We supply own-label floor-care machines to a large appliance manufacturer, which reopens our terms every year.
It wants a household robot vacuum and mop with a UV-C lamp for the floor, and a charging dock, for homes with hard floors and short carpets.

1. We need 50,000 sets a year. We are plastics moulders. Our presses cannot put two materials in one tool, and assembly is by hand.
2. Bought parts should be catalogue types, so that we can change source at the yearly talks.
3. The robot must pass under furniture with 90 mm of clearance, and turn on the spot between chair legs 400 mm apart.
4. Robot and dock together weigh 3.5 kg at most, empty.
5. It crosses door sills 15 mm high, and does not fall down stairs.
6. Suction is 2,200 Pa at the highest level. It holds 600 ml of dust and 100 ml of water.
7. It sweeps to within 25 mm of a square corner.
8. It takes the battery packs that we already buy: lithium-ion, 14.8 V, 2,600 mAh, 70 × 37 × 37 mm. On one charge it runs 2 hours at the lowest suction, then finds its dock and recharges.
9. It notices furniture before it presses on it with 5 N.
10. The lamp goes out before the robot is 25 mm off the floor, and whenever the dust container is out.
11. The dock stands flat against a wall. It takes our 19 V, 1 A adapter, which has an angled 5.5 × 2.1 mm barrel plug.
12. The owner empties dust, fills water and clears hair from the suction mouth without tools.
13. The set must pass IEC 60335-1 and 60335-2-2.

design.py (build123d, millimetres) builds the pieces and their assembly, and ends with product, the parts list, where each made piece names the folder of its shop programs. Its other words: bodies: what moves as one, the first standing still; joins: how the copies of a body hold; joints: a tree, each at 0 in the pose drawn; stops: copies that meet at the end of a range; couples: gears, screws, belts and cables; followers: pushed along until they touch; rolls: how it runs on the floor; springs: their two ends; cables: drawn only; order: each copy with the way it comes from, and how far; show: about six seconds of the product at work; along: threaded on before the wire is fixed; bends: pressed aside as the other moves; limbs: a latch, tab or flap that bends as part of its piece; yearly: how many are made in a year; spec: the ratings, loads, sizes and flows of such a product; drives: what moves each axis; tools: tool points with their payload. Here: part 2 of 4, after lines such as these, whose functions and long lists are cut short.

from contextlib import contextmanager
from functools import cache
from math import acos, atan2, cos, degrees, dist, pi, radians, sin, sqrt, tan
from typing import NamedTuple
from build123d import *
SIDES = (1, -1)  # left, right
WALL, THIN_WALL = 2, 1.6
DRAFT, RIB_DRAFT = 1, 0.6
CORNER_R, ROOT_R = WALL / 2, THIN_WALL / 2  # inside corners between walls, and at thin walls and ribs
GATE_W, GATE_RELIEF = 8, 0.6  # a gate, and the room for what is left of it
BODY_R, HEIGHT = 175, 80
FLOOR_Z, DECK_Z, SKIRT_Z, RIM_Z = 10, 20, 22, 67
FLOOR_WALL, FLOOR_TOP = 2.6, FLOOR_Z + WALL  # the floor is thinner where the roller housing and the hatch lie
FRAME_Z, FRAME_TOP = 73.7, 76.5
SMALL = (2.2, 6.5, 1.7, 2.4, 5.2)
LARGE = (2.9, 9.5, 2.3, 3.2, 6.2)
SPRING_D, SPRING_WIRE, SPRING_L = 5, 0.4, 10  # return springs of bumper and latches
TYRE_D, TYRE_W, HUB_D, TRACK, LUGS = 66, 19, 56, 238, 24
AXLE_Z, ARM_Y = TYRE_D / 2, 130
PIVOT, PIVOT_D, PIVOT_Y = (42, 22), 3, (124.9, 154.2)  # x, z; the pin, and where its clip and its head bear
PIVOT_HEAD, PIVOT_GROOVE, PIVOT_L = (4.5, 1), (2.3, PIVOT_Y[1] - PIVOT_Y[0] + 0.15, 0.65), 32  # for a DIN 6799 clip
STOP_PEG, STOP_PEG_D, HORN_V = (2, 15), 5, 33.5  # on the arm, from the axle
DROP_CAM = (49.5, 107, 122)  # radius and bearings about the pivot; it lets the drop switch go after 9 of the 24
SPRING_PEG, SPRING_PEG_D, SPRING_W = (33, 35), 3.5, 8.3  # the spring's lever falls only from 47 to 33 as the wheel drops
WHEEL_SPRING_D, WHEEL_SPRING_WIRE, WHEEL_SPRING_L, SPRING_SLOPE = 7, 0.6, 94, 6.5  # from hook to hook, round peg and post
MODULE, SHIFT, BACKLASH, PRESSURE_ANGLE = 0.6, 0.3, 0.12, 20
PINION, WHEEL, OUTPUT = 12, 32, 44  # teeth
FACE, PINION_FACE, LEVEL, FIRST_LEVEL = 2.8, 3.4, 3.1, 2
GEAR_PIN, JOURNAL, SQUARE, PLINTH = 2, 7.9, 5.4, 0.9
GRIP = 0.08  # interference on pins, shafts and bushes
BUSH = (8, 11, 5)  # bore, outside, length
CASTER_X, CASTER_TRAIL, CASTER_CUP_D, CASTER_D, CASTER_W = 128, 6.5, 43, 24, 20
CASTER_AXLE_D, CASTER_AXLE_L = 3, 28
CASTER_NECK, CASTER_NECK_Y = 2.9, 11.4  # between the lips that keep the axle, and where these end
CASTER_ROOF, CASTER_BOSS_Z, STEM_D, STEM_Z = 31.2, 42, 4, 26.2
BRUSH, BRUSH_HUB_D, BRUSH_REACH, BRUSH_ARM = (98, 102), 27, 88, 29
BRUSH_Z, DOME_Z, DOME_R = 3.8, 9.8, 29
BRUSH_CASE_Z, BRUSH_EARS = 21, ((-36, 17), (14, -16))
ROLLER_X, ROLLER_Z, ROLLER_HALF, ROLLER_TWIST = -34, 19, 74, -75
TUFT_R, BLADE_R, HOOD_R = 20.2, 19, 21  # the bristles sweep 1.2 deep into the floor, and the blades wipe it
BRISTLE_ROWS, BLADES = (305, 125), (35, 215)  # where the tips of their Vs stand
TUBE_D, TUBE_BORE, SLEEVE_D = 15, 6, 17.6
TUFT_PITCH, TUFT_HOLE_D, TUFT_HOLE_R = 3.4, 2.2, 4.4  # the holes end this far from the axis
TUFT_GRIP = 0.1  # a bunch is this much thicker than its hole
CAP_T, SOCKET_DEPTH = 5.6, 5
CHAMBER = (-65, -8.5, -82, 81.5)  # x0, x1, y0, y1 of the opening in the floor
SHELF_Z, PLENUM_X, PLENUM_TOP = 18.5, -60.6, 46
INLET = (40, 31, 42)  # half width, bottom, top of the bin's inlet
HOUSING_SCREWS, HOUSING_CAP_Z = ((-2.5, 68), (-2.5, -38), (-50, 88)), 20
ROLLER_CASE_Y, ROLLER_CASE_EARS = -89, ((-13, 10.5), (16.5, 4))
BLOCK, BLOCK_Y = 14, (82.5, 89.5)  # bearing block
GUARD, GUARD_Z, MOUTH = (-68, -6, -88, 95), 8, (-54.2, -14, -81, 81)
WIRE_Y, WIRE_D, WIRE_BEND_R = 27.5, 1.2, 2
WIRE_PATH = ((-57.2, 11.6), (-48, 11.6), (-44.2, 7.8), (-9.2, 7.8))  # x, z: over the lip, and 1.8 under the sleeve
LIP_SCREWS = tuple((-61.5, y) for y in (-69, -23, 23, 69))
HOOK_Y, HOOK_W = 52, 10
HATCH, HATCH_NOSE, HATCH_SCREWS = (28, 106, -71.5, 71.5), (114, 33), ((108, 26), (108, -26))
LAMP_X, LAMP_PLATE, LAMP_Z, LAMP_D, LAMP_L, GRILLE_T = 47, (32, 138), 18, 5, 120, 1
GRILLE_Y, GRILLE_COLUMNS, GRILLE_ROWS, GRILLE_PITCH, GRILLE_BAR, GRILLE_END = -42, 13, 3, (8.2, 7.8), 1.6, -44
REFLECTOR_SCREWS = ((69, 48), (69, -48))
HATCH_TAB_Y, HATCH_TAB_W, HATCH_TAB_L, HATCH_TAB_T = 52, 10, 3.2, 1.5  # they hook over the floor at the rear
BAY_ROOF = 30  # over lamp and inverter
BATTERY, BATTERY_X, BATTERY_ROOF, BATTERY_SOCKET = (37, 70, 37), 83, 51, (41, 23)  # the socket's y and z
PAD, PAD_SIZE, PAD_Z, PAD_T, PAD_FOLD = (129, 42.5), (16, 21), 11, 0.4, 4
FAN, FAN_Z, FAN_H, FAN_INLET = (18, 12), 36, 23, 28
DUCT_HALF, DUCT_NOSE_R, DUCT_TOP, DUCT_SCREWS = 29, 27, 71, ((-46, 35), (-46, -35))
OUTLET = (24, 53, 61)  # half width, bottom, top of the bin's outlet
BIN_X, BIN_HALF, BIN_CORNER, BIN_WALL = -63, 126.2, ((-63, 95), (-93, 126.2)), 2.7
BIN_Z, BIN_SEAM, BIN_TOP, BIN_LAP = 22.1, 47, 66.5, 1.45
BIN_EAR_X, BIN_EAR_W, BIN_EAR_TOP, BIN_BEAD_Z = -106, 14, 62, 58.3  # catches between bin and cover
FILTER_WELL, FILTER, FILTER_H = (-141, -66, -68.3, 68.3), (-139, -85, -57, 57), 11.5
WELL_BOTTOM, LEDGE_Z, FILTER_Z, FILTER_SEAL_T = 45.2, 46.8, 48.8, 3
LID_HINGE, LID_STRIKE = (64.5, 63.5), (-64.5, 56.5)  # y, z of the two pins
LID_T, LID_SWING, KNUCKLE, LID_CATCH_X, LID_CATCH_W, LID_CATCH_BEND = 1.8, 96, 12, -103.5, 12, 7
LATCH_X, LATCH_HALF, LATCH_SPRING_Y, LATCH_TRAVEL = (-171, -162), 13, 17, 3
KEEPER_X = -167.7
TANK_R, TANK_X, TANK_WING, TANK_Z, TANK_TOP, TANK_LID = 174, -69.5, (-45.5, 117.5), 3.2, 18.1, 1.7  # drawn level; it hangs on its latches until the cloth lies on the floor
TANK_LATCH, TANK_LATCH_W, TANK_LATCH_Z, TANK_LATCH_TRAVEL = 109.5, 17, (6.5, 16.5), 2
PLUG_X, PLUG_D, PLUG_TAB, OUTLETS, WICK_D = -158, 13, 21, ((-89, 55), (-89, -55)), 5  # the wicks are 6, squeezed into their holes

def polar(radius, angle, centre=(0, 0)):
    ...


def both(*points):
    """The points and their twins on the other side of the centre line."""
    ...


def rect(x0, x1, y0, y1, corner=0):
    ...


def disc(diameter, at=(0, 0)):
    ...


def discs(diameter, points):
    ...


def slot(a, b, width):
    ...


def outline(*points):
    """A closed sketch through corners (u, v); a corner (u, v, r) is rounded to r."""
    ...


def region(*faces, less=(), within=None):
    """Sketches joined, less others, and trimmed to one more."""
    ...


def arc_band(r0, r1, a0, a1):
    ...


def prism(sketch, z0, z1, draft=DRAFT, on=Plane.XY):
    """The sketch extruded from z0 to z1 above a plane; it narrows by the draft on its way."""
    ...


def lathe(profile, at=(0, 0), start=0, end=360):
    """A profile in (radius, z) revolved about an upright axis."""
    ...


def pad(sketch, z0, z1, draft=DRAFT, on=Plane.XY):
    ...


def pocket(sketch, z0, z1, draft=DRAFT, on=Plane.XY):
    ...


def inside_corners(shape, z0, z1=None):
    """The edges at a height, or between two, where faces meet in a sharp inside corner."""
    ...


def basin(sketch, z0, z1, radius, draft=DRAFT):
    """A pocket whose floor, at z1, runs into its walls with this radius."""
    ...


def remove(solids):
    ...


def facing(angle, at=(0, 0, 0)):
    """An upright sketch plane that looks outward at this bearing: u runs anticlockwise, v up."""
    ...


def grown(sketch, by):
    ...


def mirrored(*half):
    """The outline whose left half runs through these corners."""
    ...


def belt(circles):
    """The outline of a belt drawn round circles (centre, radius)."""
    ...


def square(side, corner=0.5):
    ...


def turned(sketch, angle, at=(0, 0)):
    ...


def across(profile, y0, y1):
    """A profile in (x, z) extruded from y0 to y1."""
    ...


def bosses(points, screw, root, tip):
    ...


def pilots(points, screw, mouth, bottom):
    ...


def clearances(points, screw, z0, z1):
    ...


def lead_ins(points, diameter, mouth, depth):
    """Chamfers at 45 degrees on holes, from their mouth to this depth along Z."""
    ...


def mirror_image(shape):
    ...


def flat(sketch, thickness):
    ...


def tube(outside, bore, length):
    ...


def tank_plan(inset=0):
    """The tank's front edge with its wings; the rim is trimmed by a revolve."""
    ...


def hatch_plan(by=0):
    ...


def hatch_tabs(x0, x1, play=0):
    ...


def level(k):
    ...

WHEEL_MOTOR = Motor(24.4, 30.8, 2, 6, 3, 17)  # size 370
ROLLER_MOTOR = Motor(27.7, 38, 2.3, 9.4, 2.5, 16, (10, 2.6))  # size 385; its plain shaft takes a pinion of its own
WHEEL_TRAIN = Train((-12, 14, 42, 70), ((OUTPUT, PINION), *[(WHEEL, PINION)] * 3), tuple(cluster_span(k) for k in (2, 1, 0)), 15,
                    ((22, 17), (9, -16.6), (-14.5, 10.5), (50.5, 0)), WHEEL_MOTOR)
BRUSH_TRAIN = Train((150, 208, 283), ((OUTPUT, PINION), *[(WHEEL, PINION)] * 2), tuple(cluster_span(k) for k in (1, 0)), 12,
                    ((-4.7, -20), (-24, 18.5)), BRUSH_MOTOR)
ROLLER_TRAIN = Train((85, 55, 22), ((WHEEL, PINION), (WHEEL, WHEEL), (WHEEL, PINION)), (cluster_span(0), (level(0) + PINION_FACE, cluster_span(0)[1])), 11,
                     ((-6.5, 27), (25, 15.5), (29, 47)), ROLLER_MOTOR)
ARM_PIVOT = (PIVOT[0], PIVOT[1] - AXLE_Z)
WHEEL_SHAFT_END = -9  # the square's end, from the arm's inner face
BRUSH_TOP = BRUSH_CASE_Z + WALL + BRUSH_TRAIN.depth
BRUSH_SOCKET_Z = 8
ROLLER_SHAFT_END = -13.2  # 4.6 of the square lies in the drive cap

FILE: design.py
def gear(teeth):
    """Involute teeth; pinions are shifted out and wheels in."""
    shift, angle = SHIFT if teeth == PINION else -SHIFT, radians(PRESSURE_ANGLE)
    pitch = MODULE * teeth / 2
    base, root, tip = pitch * cos(angle), pitch - MODULE * (1.25 - shift), pitch + MODULE * (1 + shift)
    involute = lambda r: tan(a := acos(min(base / r, 1))) - a
    half = lambda r: degrees((MODULE * (pi / 2 + 2 * shift * tan(angle)) - BACKLASH / 2) / (2 * pitch) + involute(pitch) - involute(r))
    radii, edges = (root, (max(root, base) + tip) / 2, tip), []
    for k in range(teeth):
        at = 360 * k / teeth
        rising, falling = ([polar(r, at + s * half(r)) for r in radii] for s in (-1, 1))
        edges += [Edge.make_three_point_arc(*rising), Edge.make_line(rising[-1], falling[-1]), Edge.make_three_point_arc(*falling[::-1]),
                  Edge.make_line(falling[0], polar(root, at + 360 / teeth - half(root)))]
    return Face(Wire(edges))


def pinion_for(shaft):
    """Pressed on until the shaft's end meets the floor of its bore."""
    bore, floor = shaft - GRIP, WHEEL_MOTOR.reach - PLINTH - FIRST_LEVEL
    with BuildPart() as part:
        pad(gear(PINION), 0, FACE, 0)
        pad(disc(4.4), FACE, floor + 1.1, 0)
        pocket(disc(bore), 0, floor, 0)
        lead_ins([(0, 0)], bore, 0, 0.3)
    return part.part


def make_motor_pinion():
    return pinion_for(WHEEL_MOTOR.shaft)


def make_roller_pinion():
    return pinion_for(ROLLER_MOTOR.shaft)


def gear_bore(length):
    pocket(disc(GEAR_PIN + 0.12), 0, length, 0)
    for mouth, depth in ((0, 0.3), (length, -0.3)):
        lead_ins([(0, 0)], GEAR_PIN + 0.12, mouth, depth)


@cache
def make_cluster_gear():
    with BuildPart() as part:
        pad(gear(WHEEL), 0, FACE, 0)
        pad(gear(PINION), FACE, FACE + PINION_FACE, 0)
        pocket(region(disc(14.5), less=[disc(5.5)]), 0, 1, 0)
        gear_bore(FACE + PINION_FACE)
    return part.part


def make_idler_gear():
    with BuildPart() as part:
        pad(gear(WHEEL), 0, FACE, 0)
        pocket(region(disc(14.5), less=[disc(5.5)]), 0, 1, 0)
        gear_bore(FACE)
    return part.part


def shaft_gear(teeth, face, shoulder, end, stub, stub_d=JOURNAL, screw=True, collar=0):
    """A gear from z = 0 down to -face, moulded on its shaft: journal to the shoulder, square to the end, a stub behind."""
    with BuildPart() as part:
        pad(gear(teeth), 0, -face, 0)
        pad(disc(JOURNAL + (0.06 if collar else -0.1)), 0, shoulder, 0.55)  # 0.2 of play in the bush
        if collar:
            pad(disc(11), 0, collar, RIB_DRAFT)
        pad(square(SQUARE), shoulder, end, 0.55)
        pad(disc(stub_d), -face, -face - stub, 0.55)
        chamfer(part.edges().group_by(Axis.Z)[0], 0.3)
        chamfer(part.edges().group_by(Axis.Z)[-1], 0.3)
        pocket(region(disc(MODULE * teeth - 5), less=[disc(11)]), -face, 1.8 - face, 0)
        pocket(disc(stub_d - 3.3), -face - stub, min(shoulder - 1.5, end - 8), 0.55)
        if screw:
            pilots([(0, 0)], SMALL, end, end - 6.5)
    return part.part


def make_wheel_shaft_gear():
    return shaft_gear(OUTPUT, 3.3, level(3) + 2, level(3) - WHEEL_SHAFT_END, 2.8, collar=3.45)


def make_brush_shaft_gear():
    top = BRUSH_TOP - level(2) - 3.3
    return shaft_gear(OUTPUT, 3.3, top - 12.2, top - BRUSH_SOCKET_Z, 3)


def make_roller_shaft_gear():
    return shaft_gear(WHEEL, 3.1, level(0) + 8.5, level(0) - ROLLER_SHAFT_END, 7.2, 5, False)


def bush_seat(mouth, bottom):
    """A straight land that grips, behind a tapered lead-in; the gear or the hub keeps the bush in."""
    land = bottom + (2.9 if mouth > bottom else -2.9)
    pocket(disc(BUSH[1] - GRIP), land, bottom, 0)
    pocket(disc(BUSH[1] - GRIP), land, mouth, -3)


def case_tub(train, more=()):
    """Features that all gear cases share: tub, pin bosses, screw bosses and the motor's plinth. The pins lie in blind holes of case and cover."""
    pad(belt(train.circles() + list(more)), train.depth, 0, RIB_DRAFT)
    basin(belt(train.circles(THIN_WALL) + [(at, r - THIN_WALL) for at, r in more]), train.depth, THIN_WALL, ROOT_R, RIB_DRAFT)
    pins = train.axes[1:-1]
    for at, (low, _) in zip(pins, train.spans):
        pad(disc(4.8, at), THIN_WALL, low - 0.15, RIB_DRAFT)
        pocket(disc(GEAR_PIN + 0.03, at), 0, low, 0)
        lead_ins([at], GEAR_PIN + 0.03, low - 0.15, -0.3)
    pad(region(disc(24, train.axes[-1]), *discs(4.8, pins)), 0, -PLINTH, 0)
    for at in train.screws:
        inside = belt(train.circles(1) + list(more)).is_inside(at)
        pad(disc(SMALL[4], at), *((THIN_WALL, train.depth) if inside else (train.depth, 0)), RIB_DRAFT)
    pilots(train.screws, SMALL, train.depth, THIN_WALL)
    pocket([disc(train.motor.boss[0] + 0.2, train.axes[-1]), *discs(train.motor.screw + 0.2, train.motor_screws)], -PLINTH, THIN_WALL, 0)


def case_cover(train, more=(), ears=()):
    """Features that all covers share: plate, lap, pin bosses and screw holes."""
    top = train.depth + WALL
    pad(region(belt(train.circles() + list(more)), *discs(SMALL[4], train.screws), *ears), train.depth, top, 0)
    for at, (_, high) in zip(train.axes[1:-1], train.spans):
        pad(disc(4.8, at), train.depth, high + 0.15, RIB_DRAFT)
        pocket(disc(GEAR_PIN + 0.05, at), high, top - 0.9, 0)
        lead_ins([at], GEAR_PIN + 0.05, high + 0.15, 0.5)
    inside = lambda inset: belt(train.circles(inset) + [(at, r - inset) for at, r in more])
    gaps = [disc(2 * train.circles()[0][1] + 2), *discs(SMALL[4] + 7, train.screws), *[disc(2 * r + 2, at) for at, r in more]]
    ends = train.depth, train.depth - 1.5
    spigot = prism(inside(THIN_WALL + 0.1), *ends, 12)[0] - prism([inside(THIN_WALL + 1.5), *gaps], *ends, 0)  # tapered, inside the tub's rim
    add([lap for lap in spigot.solids() if lap.volume > 8])
    clearances(train.screws, SMALL, train.depth, top)


@cache
def make_right_wheel_case():
    with BuildPart() as part:
        case_tub(WHEEL_TRAIN, [(ARM_PIVOT, 4.8)])
        pad(disc(BUSH[1] + 3.4), THIN_WALL, level(3) - 3.6, RIB_DRAFT)
        fillet(inside_corners(part.part, THIN_WALL).sort_by(SortBy.LENGTH)[-1], ROOT_R)
        pocket(discs(5.9, WHEEL_TRAIN.motor_screws), THIN_WALL, THIN_WALL + ROOT_R, 0)  # flat seats for the heads
        pad(disc(7.6, ARM_PIVOT), THIN_WALL, WHEEL_TRAIN.depth, RIB_DRAFT)
        pad(disc(6, ARM_PIVOT), 0, -0.6, 0)
        bush_seat(0, BUSH[2])
        pocket(disc(JOURNAL + 0.8), BUSH[2], level(3) - 3.6, 0)
        pocket(disc(PIVOT_D + 0.15, ARM_PIVOT), -0.6, WHEEL_TRAIN.depth, -0.55)
    return part.part


@cache
def make_right_wheel_cover():
    inner, outer = WHEEL_TRAIN.depth, WHEEL_TRAIN.depth + WALL
    cam = lambda width, start=DROP_CAM[1]: turned(arc_band(DROP_CAM[0] - width, DROP_CAM[0], start, DROP_CAM[2]), 0, ARM_PIVOT)
    horn = outline((-8, 10), (-5, HORN_V), (3, HORN_V), (8, 28), polar(DROP_CAM[0], DROP_CAM[2], ARM_PIVOT), (30, 28), (30, 20))
    with BuildPart() as part:
        case_cover(WHEEL_TRAIN, [(ARM_PIVOT, 4.8)], [horn, cam(10, 94)])  # the plate runs on under the spring's peg
        pad(rect(-4.8, 2.8, HORN_V - THIN_WALL, HORN_V), inner, inner - 3, 0)  # meets the bump stop
        pad(cam(THIN_WALL), inner, inner - 3, 0)  # keeps the drop switch pressed
        pad(disc(SPRING_PEG_D + 0.14, SPRING_PEG), inner, SPRING_W - 3.5, RIB_DRAFT)
        pad(disc(5, SPRING_PEG), inner, inner - 3, RIB_DRAFT)  # collar at the peg's root
        pocket(turned(arc_band(DROP_CAM[0] - 2.5, DROP_CAM[0] + 2, 90, DROP_CAM[1]), 0, ARM_PIVOT), outer, inner - 2, 0)  # behind the cam the switch's lever passes freely
        pad(disc(STOP_PEG_D + 0.06, STOP_PEG), outer, outer + 4.6, RIB_DRAFT)
        pad([disc(11.5), disc(6.4, ARM_PIVOT)], outer, outer + 2.1, 0)
        pocket(disc(JOURNAL + 0.2), inner, inner + 2.7, 0)
        pocket(disc(2, STOP_PEG), inner, outer + 3, RIB_DRAFT)
        pocket(disc(PIVOT_D + 0.15, ARM_PIVOT), outer + 2.1, inner, -0.55)
        lead_ins([ARM_PIVOT], PIVOT_D + 0.15, outer + 2.1, -0.4)
    return part.part


def make_left_wheel_case():
    return mirror_image(make_right_wheel_case())


def make_left_wheel_cover():
    return mirror_image(make_right_wheel_cover())


@cache
def make_right_brush_case():
    with BuildPart() as part:
        case_tub(BRUSH_TRAIN)
        pad(disc(11.4), THIN_WALL, level(2) - 0.15, RIB_DRAFT)
        pocket(disc(JOURNAL + 0.3), level(2), THIN_WALL, RIB_DRAFT)
    return part.part


@cache
def make_right_brush_cover():
    inner = BRUSH_TRAIN.depth
    with BuildPart() as part:
        case_cover(BRUSH_TRAIN, ears=[slot(at, Vector(at) * 0.6, 8) for at in BRUSH_EARS])
        pad(disc(BUSH[1] + 3.4), inner + WALL, inner + BUSH[2] + 1.2, RIB_DRAFT)
        bush_seat(inner, inner + BUSH[2] - 0.3)
        pocket(disc(JOURNAL + 0.8), inner, inner + BUSH[2] + 1.2, 0)
        clearances(BRUSH_EARS, LARGE, inner, inner + WALL)
    return part.part


def make_left_brush_case():
    return mirror_image(make_right_brush_case())


def make_left_brush_cover():
    return mirror_image(make_right_brush_cover())


def make_roller_case():
    with BuildPart() as part:
        case_tub(ROLLER_TRAIN, [(at, 4.8) for at in ROLLER_CASE_EARS])
        pad(disc(BUSH[1] + 3.4), 0, THIN_WALL - BUSH[2] - 1, RIB_DRAFT)
        bush_seat(THIN_WALL, THIN_WALL + 0.25 - BUSH[2])
        pocket(disc(JOURNAL + 0.8), 0, THIN_WALL - BUSH[2] - 1, 0)
        clearances(ROLLER_CASE_EARS, SMALL, 0, THIN_WALL)
    return part.part


def make_roller_cover():
    with BuildPart() as part:
        case_cover(ROLLER_TRAIN, [(at, 4.8) for at in ROLLER_CASE_EARS])
        pad(disc(8.4), ROLLER_TRAIN.depth, ROLLER_TRAIN.depth - 2, 0)
        pad(disc(8.4), ROLLER_TRAIN.depth + WALL, ROLLER_TRAIN.depth + WALL + 0.8, 0)
        pocket(disc(5.15), ROLLER_TRAIN.depth - 2, ROLLER_TRAIN.depth + 1.5, RIB_DRAFT)
    return part.part


# ---------------------------------------------------------------- wheels and caster
def hub_rim(radius):
    """Crowned about the middle, for draft and to keep the tyre."""
    return [(radius - 0.2, -TYRE_W / 2), (radius, 0), (radius - 0.2, TYRE_W / 2)]


def make_wheel_hub():
    half, seat = TYRE_W / 2, ARM_Y + WHEEL_SHAFT_END - TRACK / 2
    with BuildPart() as part:
        add(lathe(outline(*hub_rim(HUB_D / 2), (26, half), (25.9, half - 1), (0, half - 1), (0, -1), (25.8, -1, CORNER_R), (26, -half))))
        pad(disc(10.7), half - 1, half + 1.1)
        pocket(disc(JOURNAL + 0.3), half - 0.5, half + 1.1, 0)
        with BuildSketch(mode=Mode.PRIVATE) as gaps:  # between eight spokes
            add(region(disc(51.8), less=[disc(10.9), *[turned(rect(0, 30, -0.72, 0.72), a) for a in range(0, 360, 45)]]))
            fillet(vertices(), CORNER_R)
        basin(gaps.faces(), half - 1, 1, ROOT_R, RIB_DRAFT)
        pocket(square(SQUARE + 0.05), seat, half, -0.55)
        pocket(disc(6), -1, seat - 1.8, 0)
        clearances([(0, 0)], SMALL, seat - 2, seat)
    return part.part


def make_tyre():
    half, outside = TYRE_W / 2, TYRE_D / 2
    with BuildPart() as part:
        add(lathe(outline(*hub_rim(HUB_D / 2 - 0.6), (outside - 0.4, half, 1.2), (outside, 0), (outside - 0.4, -half, 1.2))))
        for side in SIDES:  # two staggered rows of slanting grooves
            groove = outline((-1.6, 0), (0.6, 0), (3, side * 4.2), (3, side * (half + 1)), (-1.8, side * (half + 1)))
            remove([prism(groove, outside - 2, outside + 1, 0, facing(360 * (k + side / 4) / LUGS))[0] for k in range(LUGS)])
    return part.part


def make_wheel_spring():
    return tube(WHEEL_SPRING_D, WHEEL_SPRING_D - 2 * WHEEL_SPRING_WIRE, WHEEL_SPRING_L)


def caster_notch(lips):
    """The axle snaps into two notches from below, past short lips at their inner ends, and is prised out to clear hair."""
    x, z, r, seat = CASTER_TRAIL, CASTER_D / 2, CASTER_AXLE_D / 2, CASTER_AXLE_D + 0.04
    throat = ((CASTER_NECK / 2, z - 0.9), (CASTER_NECK / 2, z)) if lips else ((seat / 2, z),)
    half = ((r + 0.5, 0), (r + 0.3, z - 3.4), *throat)
    return region(disc(seat, (x, z)), outline(*[(x + u, v) for u, v in half], *[(x - u, v) for u, v in half[::-1]]))[0]


def make_caster_cup():
    radius, top = CASTER_CUP_D / 2, STEM_Z + 1.8
    bowl = lambda t: lathe(outline((0, 4.5 + t), (radius - 0.3 - t, 4.5 + t, 11 - t), (radius - t, top), (0, top)), start=180, end=540)
    fork = lambda t: region(rect(CASTER_TRAIL - CASTER_D / 2 - 1 - t, 30, -CASTER_W / 2 - 0.5 - t, CASTER_W / 2 + 0.5 + t, 3 + t), within=disc(2 * (19.8 + t)))
    with BuildPart() as part:
        add(bowl(0))
        cheeks = prism(rect(CASTER_TRAIL - 3.4, CASTER_TRAIL + 3.4, -CASTER_AXLE_L / 2 - 2, CASTER_AXLE_L / 2 + 2, CORNER_R), 0, 15.3)
        remove(bowl(1.8) - prism(fork(1.8), 0, top, RIB_DRAFT) - prism(rect(11.7, 30, -25, 25), 0, 17.3) - cheeks)
        fillet(inside_corners(part.part, 0, top), 0.6)
        pad(disc(8), top, CASTER_ROOF - 0.1)
        pocket(fork(0), 0, STEM_Z, RIB_DRAFT)
        pocket(rect(13.5, 30, -25, 25), 0, 15.5)
        fillet(inside_corners(part.part, 15.5, STEM_Z) - inside_corners(part.part, 15.5), ROOT_R)
        pocket(disc(STEM_D - 0.04), STEM_Z, CASTER_ROOF, 0)
        notches = across(caster_notch(True), -CASTER_NECK_Y, CASTER_NECK_Y) + [across(caster_notch(False), *sorted((s * CASTER_NECK_Y, s * 20))) for s in SIDES]
        remove(notches & prism(rect(-30, 30, -CASTER_AXLE_L / 2 - 0.4, CASTER_AXLE_L / 2 + 0.4), 0, top, RIB_DRAFT)[0])
    return part.part


def make_caster_roller():
    half = CASTER_W / 2
    with BuildPart() as part:
        with BuildSketch(Plane.XZ):
            with BuildLine():
                ThreePointArc((9.6, -half), (CASTER_D / 2, 0), (9.6, half))
                Polyline((9.6, half), (8.4, half), (8.3, 1), (3.2, 1), (3, half), (1.7, half), (1.6, 0),
                         (1.7, -half), (3, -half), (3.2, -1), (8.3, -1), (8.4, -half), (9.6, -half))
            make_face()
        revolve(axis=Axis.Z)
    return part.part


STEM_HEAD, STEM_GROOVE = (7, 1.4), (3.2, CASTER_BOSS_Z + 0.15 - STEM_Z, 0.65)
STEM_L = STEM_GROOVE[1] + 2.5


def clip_pin(diameter, length, head, groove):
    with BuildPart() as part:
        pad(disc(head[0]), 0, -head[1], 0)
        pad(disc(diameter), 0, length, 0)
        chamfer(part.edges().sort_by(Axis.Z)[-1], 0.3)
        pocket(region(disc(diameter + 2), less=[disc(groove[0])]), groove[1], groove[1] + groove[2], 0)
    return part.part


def make_caster_stem():
    return clip_pin(STEM_D, STEM_L, STEM_HEAD, STEM_GROOVE)


def make_pivot_pin():
    return clip_pin(PIVOT_D, PIVOT_L, PIVOT_HEAD, PIVOT_GROOVE)


# ---------------------------------------------------------------- brushes
TUFT_ROOT = (24, 4.4, 4.3, 6.5)  # from this radius; width, bottom, top
ARM_ARCH = ((12, 6.9), (18, 9.9, 6), (24, 7.1, 6), (30, 6.5), (30, 3), (23, 3.2, 4), (18, 6.9, 3.5), (12, 3.9))  # radius, z
HUB_WAIST, HUB_TOP = 7.6, 12.2


def make_brush_hub():
    radius, top = BRUSH_HUB_D / 2, HUB_TOP
    start, width, low, high = TUFT_ROOT
    with BuildPart() as part:
        add(lathe(outline((0, BRUSH_Z), (radius - 0.2, BRUSH_Z, 3.5), (radius, HUB_WAIST), (radius - 0.2, top), (radius - 1.7, top), (radius - 1.9, BRUSH_Z + 1.7, 2), (0, BRUSH_Z + 1.7)), start=60, end=420))
        arm = across(outline(*ARM_ARCH), -5, 5) & prism(rect(radius - 1.2, BRUSH_ARM, -3.7, 3.7), 10, 0)[0]
        add([Rot(0, 0, a) * arm for a in (0, 120, 240)])
        pad(disc(11), BRUSH_Z + 1, top)
        pocket([turned(rect(start, BRUSH_ARM + 1, -width / 2, width / 2), a) for a in (0, 120, 240)], low, high + 1, 0)
        pocket(square(SQUARE + 0.05), BRUSH_SOCKET_Z, top, -0.55)
        pocket(square(6), BRUSH_Z, BRUSH_SOCKET_Z - 1.6, 0)
        clearances([(0, 0)], SMALL, BRUSH_SOCKET_Z - 1.6, BRUSH_SOCKET_Z)
    return part.part


def make_brush_tuft():
    start, width, low, high = TUFT_ROOT
    with BuildPart() as part:
        pad(rect(start, BRUSH_ARM + 2, -width / 2, width / 2), low, high, 0)
        for k in range(-3, 4):  # strands that fan out and droop to the floor
            root = Plane.YZ.offset(BRUSH_ARM + 1) * rect(k * 0.55 - 0.45, k * 0.55 + 0.45, low + 0.1 + abs(k) * 0.05, high - 0.1 - abs(k) * 0.05)
            tip = Plane.YZ.offset(BRUSH_REACH - 0.5 - k % 2) * rect(k * 1.8 - 0.7, k * 1.8 + 0.7, 0.1, 1.3)
            add(Solid.make_loft([root.outer_wire(), tip.outer_wire()], ruled=True))
    return part.part


def tuft_places():
    """Bearing and place along the roller of each tuft: two Vs between the blades, broken where the guard's wires pass."""
    reach = int((ROLLER_HALF - 2) / TUFT_PITCH)
    places = [k * TUFT_PITCH for k in range(-reach, reach + 1) if abs(abs(k) * TUFT_PITCH - WIRE_Y) > 2]
    return [(row + ROLLER_TWIST * abs(z) / ROLLER_HALF, z) for row in BRISTLE_ROWS for z in places]


def tuft_planes():
    return [facing(bearing, (0, 0, z)).offset(TUFT_HOLE_R) for bearing, z in tuft_places()]


def tuft_holes():
    remove([plane * Solid.make_cylinder(TUFT_HOLE_D / 2, SLEEVE_D / 2) for plane in tuft_planes()])


def make_roller_tube():
    with BuildPart() as part:
        pad(region(disc(TUBE_D), less=[disc(TUBE_BORE)]), -ROLLER_HALF, ROLLER_HALF, 0)
        tuft_holes()
    return part.part


def make_roller_sleeve(drilled=True):
    """Two V-shaped blades, slit where the guard's wires pass."""
    blade = outline((SLEEVE_D / 2 - 0.8, -1), (BLADE_R, -0.5), (BLADE_R, 0.5), (SLEEVE_D / 2 - 0.8, 1))
    twist = ROLLER_TWIST / ROLLER_HALF
    with BuildPart() as part:
        pad(disc(SLEEVE_D), -ROLLER_HALF, ROLLER_HALF, 0)
        for z0, z1 in ((0, WIRE_Y - 1.5), (WIRE_Y + 1.5, ROLLER_HALF - 0.5)):
            for side in SIDES:
                add([Solid.make_loft([(Pos(0, 0, side * z) * turned(blade, start + twist * z)).outer_wire() for z in (z0 + (z1 - z0) * k / 4 for k in range(5))])
                     for start in BLADES])
        pocket(disc(TUBE_D + 0.04), -ROLLER_HALF, ROLLER_HALF, 0)
        if drilled:
            tuft_holes()
    return part.part


def make_roller_tuft():
    """A bunch of bristles, doubled over a staple and driven to the floor of its hole."""
    root, length, r = SLEEVE_D / 2 - TUFT_HOLE_R, TUFT_R - TUFT_HOLE_R, (TUFT_HOLE_D + TUFT_GRIP) / 2
    with BuildPart() as part:
        add(lathe(outline((0, 0), (r, 0), (r, root), (TUFT_PITCH / 2, length), (0, length))))
    return part.part

def roller_cap():
    """Flange with a hair groove, and the spigot that goes into the tube."""
    pad(disc(26), 0, CAP_T)
    pocket(disc(23), CAP_T, 1.8)
    pad(disc(TUBE_BORE - 0.04), 0, -8, 0.55)
    pocket(disc(TUBE_BORE - 3.2), -8, -1)


def make_drive_cap():
    """Its square socket has 0.4 of play, so that the roller tilts 6 degrees and comes out by hand."""
    mouth = CAP_T + 0.8
    with BuildPart() as part:
        roller_cap()
        pad(disc(12), 1.8, mouth)
        pocket(square(SQUARE + 0.35), mouth, mouth - SOCKET_DEPTH, 0.55)
    return part.part


def make_idle_cap():
    end = BLOCK_Y[0] - ROLLER_HALF
    with BuildPart() as part:
        roller_cap()
        pad(disc(6.6), 1.8, end - 1.7)
        pad(disc(4.8), end - 1.7, end)
        pocket(disc(3 - GRIP), end - 6, end, 0)
        lead_ins([(0, 0)], 3 - GRIP, end, -0.3)
    return part.part


def make_bearing_block():
    with BuildPart() as part:
        pad(square(BLOCK, 1), 0, BLOCK_Y[1] - BLOCK_Y[0], RIB_DRAFT)
        pocket(disc(10 - GRIP), 0, 4, 0)  # seat of a 623 bearing, which the idle cap keeps in
        pocket(disc(7.5), 4, 5.4, 0)
        lead_ins([(0, 0)], 10 - GRIP, 0, 0.4)
    return part.part


def inlet_core(x0, x1, opening=INLET):
    half, low, high = opening
    return prism(rect(-half, half, low, high, 2), x0, x1, 0, Plane.YZ)[0]


def housing_end_core():
    """Side core for the bosses that carry the gear case."""
    block = prism(rect(ROLLER_X - 20, ROLLER_X + 22, FLOOR_TOP + 0.5, 34), 83, 130, 0, Plane.XZ)[0]
    return block + prism(disc(JOURNAL + 1, (ROLLER_X, ROLLER_Z)), 81, 84, 0, Plane.XZ)[0]


@cache
def hook_windows():
    plans = [rect(x, x + 2.15, s * HOOK_Y - HOOK_W / 2 - 0.4, s * HOOK_Y + HOOK_W / 2 + 0.4) for s in SIDES for x in (CHAMBER[0] + 0.1, CHAMBER[1] - 2.25)]
    return prism(plans, SHELF_Z - 1.8 - ROOT_R, SHELF_Z, 0)


def make_roller_housing():
    x0, x1, y0, y1 = CHAMBER
    ears = [(ROLLER_X + u, ROLLER_Z + v) for u, v in ROLLER_CASE_EARS]

    def hood(t):
        r = HOOD_R + t
        arch = across(outline((ROLLER_X - r - 0.4, FLOOR_TOP), (ROLLER_X + r + 0.4, FLOOR_TOP), (ROLLER_X + r, ROLLER_Z + r, r - 1), (ROLLER_X - r, ROLLER_Z + r, r - 1)), -100, 100)
        half = BLOCK / 2 + 0.4 + t
        return (arch & prism(rect(x0 - 9, x1 + 9, y0 - t, y1 + t), FLOOR_TOP, 60)[0]).fuse(
            *prism(rect(x0 - t, x1 + t, y0 - t, y1 + t), FLOOR_TOP, SHELF_Z - 1.8 + t),
            *prism(rect(PLENUM_X + 1.8 - t, ROLLER_X + t, -INLET[0] - 3.2 - t, INLET[0] + 3.2 + t), FLOOR_TOP, PLENUM_TOP - 1.8 + t),
            *prism(rect(ROLLER_X - half, ROLLER_X + half, 0, BLOCK_Y[1] + 0.3 + t), FLOOR_TOP, ROLLER_Z + BLOCK / 2 + t))

    with BuildPart() as part:
        add(hood(1.8))
        fillet(inside_corners(part.part, SHELF_Z), ROOT_R)
        pad(discs(LARGE[4] + 4, HOUSING_SCREWS), FLOOR_TOP, HOUSING_CAP_Z + 1.8)  # caps over the chassis' bosses
        bosses(DUCT_SCREWS, LARGE, PLENUM_TOP - 1, DUCT_TOP - 1.8)
        pad(discs(SMALL[4] + 0.2, ears), -y0, -ROLLER_CASE_Y, DRAFT, Plane.XZ)
        remove(hood(0))
        corners = (inside_corners(part.part, FLOOR_TOP, PLENUM_TOP) & part.edges(Select.LAST)).filter_by_position(Axis.Y, y0, y1)  # the block's seat stays square
        fillet(corners - inside_corners(part.part, SHELF_Z - 1.8, PLENUM_TOP).filter_by(Axis.Z, tolerance=5), ROOT_R)
        pocket(discs(LARGE[4] + 0.6, HOUSING_SCREWS), FLOOR_TOP, HOUSING_CAP_Z)
        clearances(HOUSING_SCREWS, LARGE, HOUSING_CAP_Z, HOUSING_CAP_Z + 1.8)
        pilots(DUCT_SCREWS, LARGE, DUCT_TOP - 1.8, PLENUM_TOP)
        remove(hook_windows())
        pocket(discs(SMALL[2], ears), -ROLLER_CASE_Y, -y0 + 1, 0.55, Plane.XZ)
        pocket(disc(JOURNAL + 1, (ROLLER_X, ROLLER_Z)), -y0 - 1, -ROLLER_CASE_Y, 0, Plane.XZ)
        remove(inlet_core(PLENUM_X - 5, PLENUM_X + 3))
    return part.part


def guard_hooks():
    """Where each hook stands, and the way its barb points."""
    return [((x - way * 0.15, s * HOOK_Y), way) for x, way in ((CHAMBER[0] + 0.1, -1), (CHAMBER[1] - 0.1, 1)) for s in SIDES]


WIRE_SADDLE_X = -12


def at_wires(x0, x1, half):
    return [rect(x0, x1, s * WIRE_Y - half, s * WIRE_Y + half) for s in SIDES]


def make_guard():
    hump = lambda r: across(disc(2 * r, (ROLLER_X, ROLLER_Z)), GUARD[2] - 1, GUARD[3] + 1)
    catch = SHELF_Z + 0.1

    def hook(way):
        """The rear barbs are square; the front ones slope at 45 degrees, and let go to a pull of about 30 N on the mouth's edge."""
        foot, tip = (catch, catch) if way < 0 else (catch - 0.2, catch + 0.55)
        barb = outline((-1.3, FLOOR_Z), (-0.1, FLOOR_Z), (0, foot), (0.75, tip), (0.75, tip + 0.4), (-0.2, tip + 2.2), (-1.1, tip + 2.2))
        return across(barb, -HOOK_W, HOOK_W) & prism(rect(-3, 3, -HOOK_W / 2, HOOK_W / 2), FLOOR_Z, 30)[0]

    with BuildPart() as part:
        pad(rect(*GUARD, 1.5), FLOOR_Z, GUARD_Z, 0)
        add(hump(15) & prism(rect(*GUARD), GUARD_Z, 0)[0])
        remove(hump(13.2) & prism(rect(GUARD[0], GUARD[1], GUARD[2] + 1.8, GUARD[3] - 1.8), FLOOR_Z, 0)[0])
        pocket(rect(*MOUTH), FLOOR_Z, 0, -DRAFT)
        pad(rect(ROLLER_X - 0.9, ROLLER_X + 0.9, BLOCK_Y[0] + 0.3, BLOCK_Y[1] - 0.3), 5, ROLLER_Z - BLOCK / 2, RIB_DRAFT)  # keeps the bearing block up
        add([Pos(*at) * Rot(0, 0, 90 - 90 * way) * hook(way) for at, way in guard_hooks()])
        pocket([turned(rect(-0.1, 1.4, -HOOK_W / 2 - 0.5, HOOK_W / 2 + 0.5), 90 - 90 * way, at) for at, way in guard_hooks()], FLOOR_Z, GUARD_Z, -DRAFT)
        # each wire's front end lies on a saddle and under a roof, which the two halves of the mould form in turn
        (end, z), r = WIRE_PATH[-1], WIRE_D / 2 + 0.03
        pad(at_wires(MOUTH[1] + 0.1, end + 1.4, 2), GUARD_Z, z - 1.8, 0)
        pocket(at_wires(MOUTH[1] - 1, WIRE_SADDLE_X, r), z - r, FLOOR_Z, 0)
        pocket(at_wires(WIRE_SADDLE_X, end + 0.2, r), z + r, z - 1.8, 0)
        clearances(LIP_SCREWS, SMALL, GUARD_Z, FLOOR_Z)
    return part.part


def make_guard_wire():
    with BuildPart() as part:
        with BuildLine(Plane.XZ) as path:
            FilletPolyline(*WIRE_PATH, radius=WIRE_BEND_R)
        with BuildSketch(Plane.YZ.offset(WIRE_PATH[0][0])) as section:
            with Locations((0, WIRE_PATH[0][1])):
                Circle(WIRE_D / 2)
        sweep(section.sketch, path.line)
    return part.part


LIP_SECTION = ((-59, 10), (-53.7, 10), (-49.8, 0), (-48.8, 0), (-53.1, 11), (-57.9, 11), (-57.9, 12), (-59, 12))  # x, z; it trails on the floor
LIP_HALF = 79


def make_scraper_lip():
    return flat(outline(*LIP_SECTION), 2 * LIP_HALF)


def make_lip_bar():
    """It clamps the lip, and the rear ends of the wires on it."""
    back, front, under = -64.2, -54.4, FLOOR_Z + 0.9
    notches = [rect(back - 1, back + 1.8, s * HOOK_Y - HOOK_W / 2 - 1, s * HOOK_Y + HOOK_W / 2 + 1) for s in SIDES]
    with BuildPart() as part:
        pad(region(rect(back, front, -LIP_HALF - 1.6, LIP_HALF + 1.6, 1), less=notches), under, FLOOR_Z + 3.4, 0)
        pad(region(rect(back, -59.2, -LIP_HALF, LIP_HALF, 1), less=notches), under, FLOOR_Z, 0)
        pad([rect(-60, -55, s * (LIP_HALF + 0.1), s * (LIP_HALF + 1.4)) for s in SIDES], under, FLOOR_Z, 0)
        pocket(rect(-59.1, -57.8, -LIP_HALF - 0.1, LIP_HALF + 0.1), FLOOR_Z, FLOOR_Z + 2.1, 0)  # groove for the lip's heel
        pocket(at_wires(-58, front, WIRE_D / 2 + 0.03), under, WIRE_PATH[0][1] + WIRE_D / 2, 0)
        bosses(LIP_SCREWS, SMALL, FLOOR_Z + 2.3, 16.2)
        pilots(LIP_SCREWS, SMALL, FLOOR_Z, 15.2)
    return part.part


# ---------------------------------------------------------------- hatch, lamp and charging pads
def make_hatch():
    x0, x1 = LAMP_X - LAMP_PLATE[0] / 2, LAMP_X + LAMP_PLATE[0] / 2
    with BuildPart() as part:
        pad(region(hatch_plan(), less=[disc(CASTER_CUP_D + 5, (CASTER_X, 0))]), FLOOR_Z, FLOOR_TOP, 0)
        pad([rect(66, 101, s * (BATTERY[1] / 2 + 0.4), s * (BATTERY[1] / 2 + 1.8)) for s in SIDES], FLOOR_TOP, FLOOR_TOP + 6)  # battery cradle
        pad(hatch_tabs(-HATCH_TAB_L, 1.3), FLOOR_TOP, FLOOR_TOP + HATCH_TAB_T, 0)
        bosses(REFLECTOR_SCREWS, SMALL, FLOOR_TOP, LAMP_Z)
        pilots(REFLECTOR_SCREWS, SMALL, LAMP_Z, FLOOR_TOP)
        pocket(rect(x0 + 1.2, x1 - 1.2, -LAMP_PLATE[1] / 2 + 1.2, LAMP_PLATE[1] / 2 - 1.2, 1), FLOOR_Z, FLOOR_TOP, 0)
        pocket(rect(x0 - 0.1, x1 + 0.1, -LAMP_PLATE[1] / 2 - 0.1, LAMP_PLATE[1] / 2 + 0.1, 1.5), FLOOR_TOP - GRILLE_T, FLOOR_TOP, 0)
        pocket(discs(6.4, HATCH_SCREWS), FLOOR_Z, FLOOR_Z + 0.6, 0)
        clearances(HATCH_SCREWS, LARGE, FLOOR_Z, FLOOR_TOP)
    return part.part


def grille_holes():
    """x0, x1, y0, y1 of each opening; the first column is wider."""
    (along, over), half = GRILLE_PITCH, GRILLE_BAR / 2
    bars = [GRILLE_END, *(GRILLE_Y + (column + 1) * along for column in range(GRILLE_COLUMNS))]
    return [(x - over / 2 + half, x + over / 2 - half, y0 + half, y1 - half)
            for x in ((row - (GRILLE_ROWS - 1) / 2) * over for row in range(GRILLE_ROWS)) for y0, y1 in zip(bars, bars[1:])]


def make_lamp_grille():
    w, h = LAMP_PLATE[0] / 2, LAMP_PLATE[1] / 2
    return flat(region(rect(-w, w, -h, h, 1.5), less=[rect(*hole, 0.5) for hole in grille_holes()]), GRILLE_T)


REFLECTOR_Z = FLOOR_TOP
HOLDER_Y, HOLDER_L, HOLDER_HALF, HOLDER_NECK = 66.8, 13.8, (5.5, LAMP_Z - REFLECTOR_Z), (18, 5.8)  # its closed end
LAMP_LEAD_Y, LAMP_LEAD_D = LAMP_L / 2 + 1, 1.6


def reflector_section(t=0):
    foot, top = LAMP_PLATE[0] / 2 - 1.8 + t, LAMP_Z + HOLDER_HALF[1] + t
    return outline((LAMP_X - foot, REFLECTOR_Z), (LAMP_X + foot, REFLECTOR_Z), (LAMP_X + 7 + t * 0.6, top, 4 + t), (LAMP_X - 7 - t * 0.6, top, 4 + t))


def make_reflector():
    """Plated; it clamps the grille and the lamp's holders on the hatch, and two studs pass a push on the grille to the chassis."""
    trough = lambda t: across(reflector_section(t), -80, 80) & prism(rect(0, 90, -LAMP_PLATE[1] / 2 + 1.8 - t, LAMP_PLATE[1] / 2 - 1.8 + t), REFLECTOR_Z, 30)[0]
    roof, notch = LAMP_Z + HOLDER_HALF[1], HOLDER_NECK[1] / 2 + 0.05
    with BuildPart() as part:
        add(trough(1.8))
        pad([slot((x - 8, y), (x, y), SMALL[4] + 3.8) for x, y in REFLECTOR_SCREWS], REFLECTOR_Z, LAMP_Z + 1.6)
        remove(trough(0))
        pocket([slot((x - 1.5, y), (x, y), SMALL[4] + 0.6) for x, y in REFLECTOR_SCREWS], REFLECTOR_Z, LAMP_Z)
        pad([rect(LAMP_X + s * (HOLDER_HALF[0] + 0.05), LAMP_X + s * 8.2, y - 0.7, y + 0.7) for y in (HOLDER_Y - HOLDER_L + 2, HOLDER_L - HOLDER_Y - 2) for s in SIDES], roof, roof - 3, 0)
        pad([rect(LAMP_X - 4, LAMP_X + 4, y - 0.8, y + 0.8) for y in (-30, 30)], roof + 1, BAY_ROOF - 0.2)
        pocket([rect(LAMP_X, LAMP_X + 20, s * LAMP_LEAD_Y - notch, s * LAMP_LEAD_Y + notch) for s in SIDES], roof, REFLECTOR_Z, -RIB_DRAFT)
        clearances(REFLECTOR_SCREWS, SMALL, LAMP_Z, LAMP_Z + 1.6)
    return part.part


def lamp_lead_core():
    return prism(disc(LAMP_LEAD_D + 0.1, (0, HOLDER_Y - LAMP_LEAD_Y)), 2, 40, 0, Plane.YZ)[0]


def make_lamp_holder():
    """A closed boot over the electrode and its joint, with a neck that takes the lead out through the reflector: 2 of silicone at the least."""
    (w, h), (reach, width), lead = HOLDER_HALF, HOLDER_NECK, HOLDER_Y - LAMP_LEAD_Y
    with BuildPart() as part:
        pad(rect(-w, w, -h, h, 2), 0, HOLDER_L, 0)
        pad(rect(0, reach, -h, h), lead - width / 2, lead + width / 2, 0)
        pocket(disc(LAMP_D - 0.1), HOLDER_L, lead - 1.3, 0)
        lead_ins([(0, 0)], LAMP_D - 0.1, HOLDER_L, -0.4)
        remove(lamp_lead_core())
    return part.part


def strip(points, thickness, radius):
    """The section of a bent strip: points run along one face, and the metal lies to their left."""
    ways = [(Vector(b) - Vector(a)).normalized() for a, b in zip(points, points[1:])]
    near, far = [], []
    for k, point in enumerate(points):
        before, after = ways[max(k - 1, 0)], ways[min(k, len(ways) - 1)]
        mitre = (before + after).normalized()
        twin = Vector(point) + Vector(-mitre.Y, mitre.X) * (thickness / mitre.dot(after))
        left = before.cross(after).Z > 0
        bend = 0 < k < len(ways)
        near.append((*point, *[radius + thickness * left] * bend))
        far.append((twin.X, twin.Y, *[radius + thickness * (not left)] * bend))
    return outline(*near, *far[::-1])


PAD_TAB = 6


def make_charging_pad(folded=True):
    """Its tabs go through the floor and are folded over."""
    w, h, top = PAD_SIZE[0] / 2, PAD_SIZE[1] / 2, WALL + 2 * PAD_T
    tab = [(h, 0), (h, top), (h - PAD_FOLD, top)] if folded else [(h, 0), (h, top + PAD_FOLD - 4 * PAD_T + 0.75 * pi * PAD_T)]
    with BuildPart() as part:
        pad(strip([(-y, z) for y, z in tab[::-1]] + tab, PAD_T, PAD_T), -PAD_TAB / 2, PAD_TAB / 2, 0, Plane.YZ)
        pad(rect(-w, w, -h + 2 * PAD_T + 0.2, h - 2 * PAD_T - 0.2, 1), 0, PAD_T, 0)
    return part.part


def make_battery_pad():
    return flat(rect(-15, 15, -30, 30, 2), 3)


# ---------------------------------------------------------------- air duct
DUCT_FLOOR = (OUTLET[1] - 2.6, FAN_Z + FAN_H + 2)  # underside at the bin, and over the fan
DUCT_X = PLENUM_X + 0.2  # its face leans the other way, and leaves the same gap


def duct_plan(inset=0):
    return belt([((DUCT_X + 3, s * (DUCT_HALF - 3)), 3 - inset) for s in SIDES] + [(FAN, DUCT_NOSE_R - inset)])


def make_duct():
    low, high = DUCT_FLOOR
    hollow = lambda t: prism(duct_plan(t), DUCT_TOP, 40)[0] & across(outline((-70, low + t), (-38 - t / 3, low + t), (-21 - t / 3, high + t), (60, high + t), (60, 80), (-70, 80)), -60, 60)
    with BuildPart() as part:
        add(hollow(0))
        pad([slot(at, (at[0], at[1] * 0.7), 8) for at in DUCT_SCREWS], DUCT_TOP - 1.8, DUCT_TOP, 0)
        remove(hollow(1.8))
        fillet(inside_corners(part.part, low, high + 1.8), 0.7)
        pocket(disc(FAN_INLET + 2, FAN), high, high + 1.8, 0)
        clearances(DUCT_SCREWS, LARGE, DUCT_TOP - 1.8, DUCT_TOP)
        remove(inlet_core(DUCT_X - 5, DUCT_X + 3, OUTLET))
    return part.part


def make_duct_lid():
    with BuildPart() as part:
        pad(duct_plan(), 0, THIN_WALL, 0)
        pad(region(duct_plan(1.95), less=[duct_plan(2.95)]), 0, -1.5, 0)
        x, y = FAN  # the top frame bears on a rib from wall to wall, and so presses the duct onto the fan's seal
        pad(rect(x - 0.6, x + 0.6, y - DUCT_NOSE_R + 1, y + DUCT_NOSE_R - 1), THIN_WALL, FRAME_Z - DUCT_TOP, RIB_DRAFT)
    return part.part


SEAL_T, FAN_SEAL_T = 4, 3  # in gaps of 2.95 and 2


def seal(opening):
    half, low, high = opening
    h = (high - low) / 2
    return flat(region(rect(-half - 3, half + 3, -h - 3, h + 3, 3), less=[rect(-half, half, -h, h, 2)]), SEAL_T)


def make_inlet_seal():
    return seal(INLET)


def make_outlet_seal():
    return seal(OUTLET)


def make_fan_seal():
    return tube(FAN_INLET + 14, FAN_INLET + 2, FAN_SEAL_T)


def make_fan_mount():
    return tube(9.6, 3.2, 2)


FAN_OUTLET = (-14, 11, 60)  # x0, x1, y


def make_exhaust_foam():
    w = (FAN_OUTLET[1] - FAN_OUTLET[0]) / 2
    return flat(rect(-w, w, -FAN_H / 2, FAN_H / 2, 1), 6)


# ---------------------------------------------------------------- dust bin
def bin_plan(inset=0):
    corners = mirrored(BIN_CORNER[0], BIN_CORNER[1], (-200, BIN_HALF))
    return region(grown(corners, -inset), within=disc(2 * (BODY_R - 0.3 - inset)))[0]


LAP_TOP, LAP_Y = BIN_SEAM + 2.8, BIN_HALF - BIN_LAP - 0.1


def at_ears(width, y0, y1):
    return [rect(BIN_EAR_X - width / 2, BIN_EAR_X + width / 2, s * y0, s * y1) for s in SIDES]


def ear_window_cores():
    return [prism(plan, BIN_BEAD_Z + 0.1, BIN_BEAD_Z + 3.3, 0)[0] for plan in at_ears(9.6, LAP_Y - 0.2, BIN_HALF + 40)]


def make_bin():
    """Two ears snap into the cover's windows; their beads slope at 45 degrees and let go to about 15 N each."""
    inside = BIN_HALF - BIN_WALL
    ear = ((inside, LAP_TOP), (LAP_Y, LAP_TOP), (LAP_Y, BIN_EAR_TOP), (inside + 0.12, BIN_EAR_TOP))
    bead = ((LAP_Y, BIN_BEAD_Z), (LAP_Y + 0.7, BIN_BEAD_Z + 0.7), (LAP_Y + 0.7, BIN_BEAD_Z + 1.2), (LAP_Y, BIN_BEAD_Z + 3))
    with BuildPart() as part:
        pad(bin_plan(), BIN_SEAM, BIN_Z, RIB_DRAFT)
        pad(bin_plan(BIN_HALF - LAP_Y), BIN_SEAM, LAP_TOP, 0)
        pocket(bin_plan(BIN_WALL), LAP_TOP, BIN_Z + BIN_WALL, RIB_DRAFT)
        fillet(inside_corners(part.part, BIN_Z + BIN_WALL, LAP_TOP) - inside_corners(part.part, BIN_SEAM), BIN_WALL / 2)
        for s, plan in zip(SIDES, at_ears(BIN_EAR_W, 100, 150)):
            section = lambda corners: outline(*[(s * y, z) for y, z in corners])
            add(prism(section(ear), -130, -80, 0, Plane.YZ)[0] & prism(plan, LAP_TOP, BIN_TOP, RIB_DRAFT)[0])
            pad(section(bead), BIN_EAR_X - 4.5, BIN_EAR_X + 4.5, 0, Plane.YZ)
        remove(inlet_core(BIN_X - 3.5, BIN_X + 5))
    return part.part


LATCH_POCKET, LATCH_FLOOR, CAP_Z = rect(-170.8, LATCH_X[1] + 0.25, -20.5, 20.5, 1), 51.6, BIN_TOP - 1.6
LATCH_SPRINGS = both((-166.2, LATCH_SPRING_Y))
HINGE_PIN = (BIN_X - 0.4, 80)  # front end, length


def knuckle_core(x0, x1):
    y, z = LID_HINGE
    return prism(region(disc(2.15, LID_HINGE), rect(y - 0.87, y + 0.87, z, BIN_TOP)), x0, x1, 0, Plane.YZ)[0]


def lid_pin_cores():
    """The pins' shanks pass, and their knurls bite 0.15; the cores are stepped, which gives each hole a lead-in."""
    core = lambda d, at, end: prism(disc(d, at), end, BIN_X + 40, 0, Plane.YZ)[0]
    return [core(1.97, at, HINGE_PIN[0] - HINGE_PIN[1]) + core(3, at, BIN_X - 1.2) for at in (LID_HINGE, LID_STRIKE)]


@cache
def make_bin_cover():
    x0, x1, y0, y1 = FILTER_WELL
    rebate = rect(x0, x1, y0 + 0.4, y1 - 0.4, 1)
    troughs = {1: LID_HINGE[1] - 3.5, -1: LID_STRIKE[1] - 3.9}  # their floors
    well = rect(x0 + 1.4, x1 - 1.4, FILTER[2] - 0.4, FILTER[3] + 0.4, 1)
    with BuildPart() as part:
        pad(bin_plan(), BIN_SEAM, BIN_TOP, RIB_DRAFT)
        basin(bin_plan(BIN_WALL), BIN_SEAM, BIN_TOP - BIN_WALL, BIN_WALL / 2, RIB_DRAFT)
        # filter well, the troughs of the lid's pins and the latch pocket hang from the top
        pad(rect(x0 - 0.4, x1 + 1, FILTER[2] - 2.4, FILTER[3] + 2.4), BIN_TOP - 1, BIN_SEAM + 3, RIB_DRAFT)
        pad(rect(x0 - 0.2, x1 + 0.1, FILTER[2] - 2.2, FILTER[3] + 2.2), BIN_SEAM + 3, WELL_BOTTOM, RIB_DRAFT)
        pad(rect(x0 - 1.6, x1 + 1, y0, y1), BIN_TOP - 1, BIN_TOP - LID_T - 1.6, 0)
        for s, floor in troughs.items():
            pad(rect(x0 - 3.8, x1 + 1, s * 58.6, s * (y1 + 1.4)), BIN_TOP - 1, floor - 1.6, RIB_DRAFT)
        pad(region(rect(-180, LATCH_X[1] + 2, -22.3, 22.3), within=bin_plan(1.7)), BIN_TOP - 1, BIN_SEAM + 3, RIB_DRAFT)
        pocket(bin_plan(BIN_LAP) - bin_plan(BIN_WALL + 0.2), BIN_SEAM, BIN_SEAM + 3, 0)
        pocket(at_ears(BIN_EAR_W + 0.8, LAP_Y - 3, LAP_Y + 0.25), BIN_SEAM, BIN_EAR_TOP + 0.5, RIB_DRAFT)
        pocket(region(rebate, rect(x1 - 1, x1 + GATE_RELIEF, -GATE_W / 2, GATE_W / 2, 0.5)), BIN_TOP, BIN_TOP - LID_T, 0)  # notched at the lid's gate
        pocket(well, BIN_TOP - LID_T, LEDGE_Z, RIB_DRAFT)
        for s, floor in troughs.items():
            pocket(rect(x0, x1, s * 60.2, s * (y1 - 0.4), 1), BIN_TOP - LID_T, floor, RIB_DRAFT)
        pocket(rect(FILTER[0] + 3, FILTER[1] - 3, FILTER[2] + 3, FILTER[3] - 3, 2), WELL_BOTTOM, LEDGE_Z, 0)
        pad(rect(FILTER[1] + 0.2, FILTER[1] + 1.6, FILTER[2] - 0.8, FILTER[3] + 0.8), LEDGE_Z, FILTER_Z + 3, RIB_DRAFT)
        pocket(rect(-180, LATCH_X[1] + 1.3, -21.5, 21.5), CAP_Z, BIN_TOP, 0)
        pocket(region(LATCH_POCKET, rect(-180, -165, -LATCH_HALF - 0.3, LATCH_HALF + 0.3)), CAP_Z, LATCH_FLOOR, RIB_DRAFT)
        pad(discs(3.8, LATCH_SPRINGS), LATCH_FLOOR, LATCH_FLOOR + 2.5, 0)
        remove([inlet_core(x1 - 2.5, BIN_X + 5, OUTLET), *lid_pin_cores(), *ear_window_cores()])
    return part.part


def make_latch_cap():
    plan = region(rect(-180, LATCH_X[1] + 1.2, -21.4, 21.4), less=[rect(KEEPER_X - 0.3, LATCH_X[1] + 0.05, -8.3, 8.3)], within=bin_plan(0.2))
    return flat(plan, BIN_TOP - CAP_Z)


def make_bin_latch():
    """Drawn with Z outward: a finger scoop, wings for two springs, and the catch on top. The seals push it against its keeper."""
    back, top, wing = -LATCH_X[1], CAP_Z - 0.05, LATCH_FLOOR + SPRING_L
    bottom = LATCH_FLOOR + LATCH_TRAVEL
    catch = outline((top - 1, back), (BIN_TOP - 0.2, back), (RIM_Z + 2.2, back + 4.3), (RIM_Z + 2.2, -KEEPER_X), (top - 1, -KEEPER_X))
    with BuildPart() as part:
        pad(rect(-LATCH_HALF, LATCH_HALF, bottom, top, 2), back, 174, RIB_DRAFT)
        pad(rect(-20.1, 20.1, wing, top - 1.2), back, 170.4, RIB_DRAFT)
        pad([rect(y - 1.4, y + 1.4, wing - 2, wing + 0.5) for _, y in LATCH_SPRINGS], 164.8, 167.6, 0)
        add(prism(catch, -9, 9, 0, Plane.YZ)[0] & prism(rect(-8, 8, 0, 90), back, 175)[0])
        pocket(rect(-LATCH_HALF + 1.6, LATCH_HALF - 1.6, bottom + 1.6, top - 1.6, 1.5), 174, back + 1.8)
    return part.part


def make_filter_lid():
    """Its catch clicks under the second pin. The knuckles are slit, so that a lid forced past its stop springs off its pin unbroken."""
    x0, x1, y0, _ = FILTER_WELL
    y, z = LID_HINGE
    under = BIN_TOP - LID_T
    knuckle = outline((y - 3, under), (y - 2.5, z - 2.1, 1.8), (y + 2.05, z - 2.1, 1.8), (y + 2.15, under), (y + 1.9, under + 0.8), (y - 1.3, under + 0.8), (y - 1.3, BIN_TOP), (y - 3, BIN_TOP))
    face, level = LID_STRIKE[0] + 1.1, LID_STRIKE[1]
    catch = outline((face + 1.5, under), (face + 1.2, level - 3), (face + 0.1, level - 3), (face - 0.8, level - 1.4), (face - 0.8, level - 1.1), (face, level - 0.4), (face + 0.1, under))
    catch_plan = lambda by, y0, y1: rect(LID_CATCH_X - LID_CATCH_W / 2 - by, LID_CATCH_X + LID_CATCH_W / 2 + by, y0, y1)
    with BuildPart() as part:
        pad(rect(x0 + 0.2, x1 - 0.2, y0 + 0.6, y - 1.3, 1), under, BIN_TOP, 0)
        pocket(catch_plan(2, y0, face + 0.1), under, BIN_TOP, 0)  # finger notch
        add(prism(catch, x0, x1, 0, Plane.YZ)[0] & prism(catch_plan(0, y0, 0), under, BIN_SEAM, RIB_DRAFT)[0])
        for a, b in ((x0 + 0.3, x0 + KNUCKLE), (x1 - KNUCKLE, x1 - 0.3)):
            add(prism(knuckle, a - 1, b + 1, 0, Plane.YZ)[0] & (prism(rect(a, b, 0, 90), under, 55)[0] + prism(rect(a, b, 0, 90), under, BIN_TOP, 0)[0]))
        pad([rect(FILTER[0] + 1, FILTER[1] - 1, s * (FILTER[3] - 2), s * (FILTER[3] - 0.7)) for s in SIDES], under, FILTER_Z + FILTER_H, RIB_DRAFT)  # press the filter onto its seal
        pad([rect(x, x + 1.3, FILTER[2] + 1.2, FILTER[3] - 1.2) for x in (FILTER[0] + 1.5, x1 - 9)], under, under - 3.5, RIB_DRAFT)
        pad([turned(arc_band(9, 10.2, -40, 40), a, (-112, 0)) for a in (0, 120, 240)], under, under - 2.6, 0)  # holder of the scent tablet
        remove(knuckle_core(x0 - 1, x1 + 1))
    return part.part


def filter_plan(inset=0):
    w, h = (FILTER[1] - FILTER[0]) / 2 - inset, FILTER[3] - inset
    return rect(-w, w, -h, h, 2)


def make_filter_frame():
    w = (FILTER[1] - FILTER[0]) / 2 - 4
    with BuildPart() as part:
        pad(filter_plan(), 0, FILTER_H)
        pocket(filter_plan(1.6), 0, FILTER_H - 1.2)
        pocket([rect(-w, w, k * 22 - 9.8, k * 22 + 9.8, 1) for k in range(-2, 3)], FILTER_H - 1.2, FILTER_H, 0)
    return part.part


def make_filter_seal():
    return flat(region(filter_plan(), less=[filter_plan(3)]), FILTER_SEAL_T)


def make_foam_filter():
    return flat(filter_plan(1.7), 3)


FLAP_X, FLAP_T, FLAP_HALF, FLAP_Z, FLAP_SWING = -65.9, 0.7, INLET[0] + 2, (INLET[1] - 1.5, WELL_BOTTOM - 1), 50
FLAP_SECTION = ((FLAP_X, WELL_BOTTOM), (FLAP_X, FLAP_Z[0]), (FLAP_X - FLAP_T, FLAP_Z[0]), (FLAP_X - FLAP_T, FLAP_Z[1]), (FLAP_X - 5, FLAP_Z[1]), (FLAP_X - 5, WELL_BOTTOM))  # x, z


def make_inlet_flap():
    """Hangs shut and keeps the dust in; about 150 Pa of suction bends it open."""
    return flat(outline(*FLAP_SECTION), 2 * FLAP_HALF)


# ---------------------------------------------------------------- mop
def tank_hollow(t):
    x = TANK_WING[0]
    bowl = lathe(outline((0, TANK_Z + t), (TANK_R - 0.3 - t, TANK_Z + t, 4.5 - t), (TANK_R - t, TANK_TOP), (0, TANK_TOP)), start=90, end=270)
    nose = across(outline((-190, 0), (x - 4 - t * 1.5, 0), (x + 15 - t * 1.5, TANK_TOP + 1), (-190, TANK_TOP + 1)), -190, 190)
    return prism(tank_plan(t), TANK_TOP, 0)[0] & bowl & nose


def at_latches(sketch):
    """A sketch in (radius, along the rim) at each of the tank's latches."""
    return [turned(sketch, s * TANK_LATCH) for s in SIDES]


TANK_SEAT = 162.6  # radius at which the latch springs sit
TANK_SPRING_Z, TANK_LATCH_R = 12, 167.3
WATER_CHAMBER = ((-81, 64), (-100, 64), (-169, 15))  # holds 100 ml


@cache
def latch_openings():
    half = TANK_LATCH_W / 2 + 0.35
    return prism(at_latches(rect(169, 180, -half, half)), TANK_TOP, TANK_LATCH_Z[0] - 0.1, RIB_DRAFT)


def tank_holes():
    """For the plug and the two wicks."""
    return prism([disc(PLUG_D, (PLUG_X, 0)), *discs(WICK_D, OUTLETS)], TANK_Z, TANK_Z + 5, 0.55)
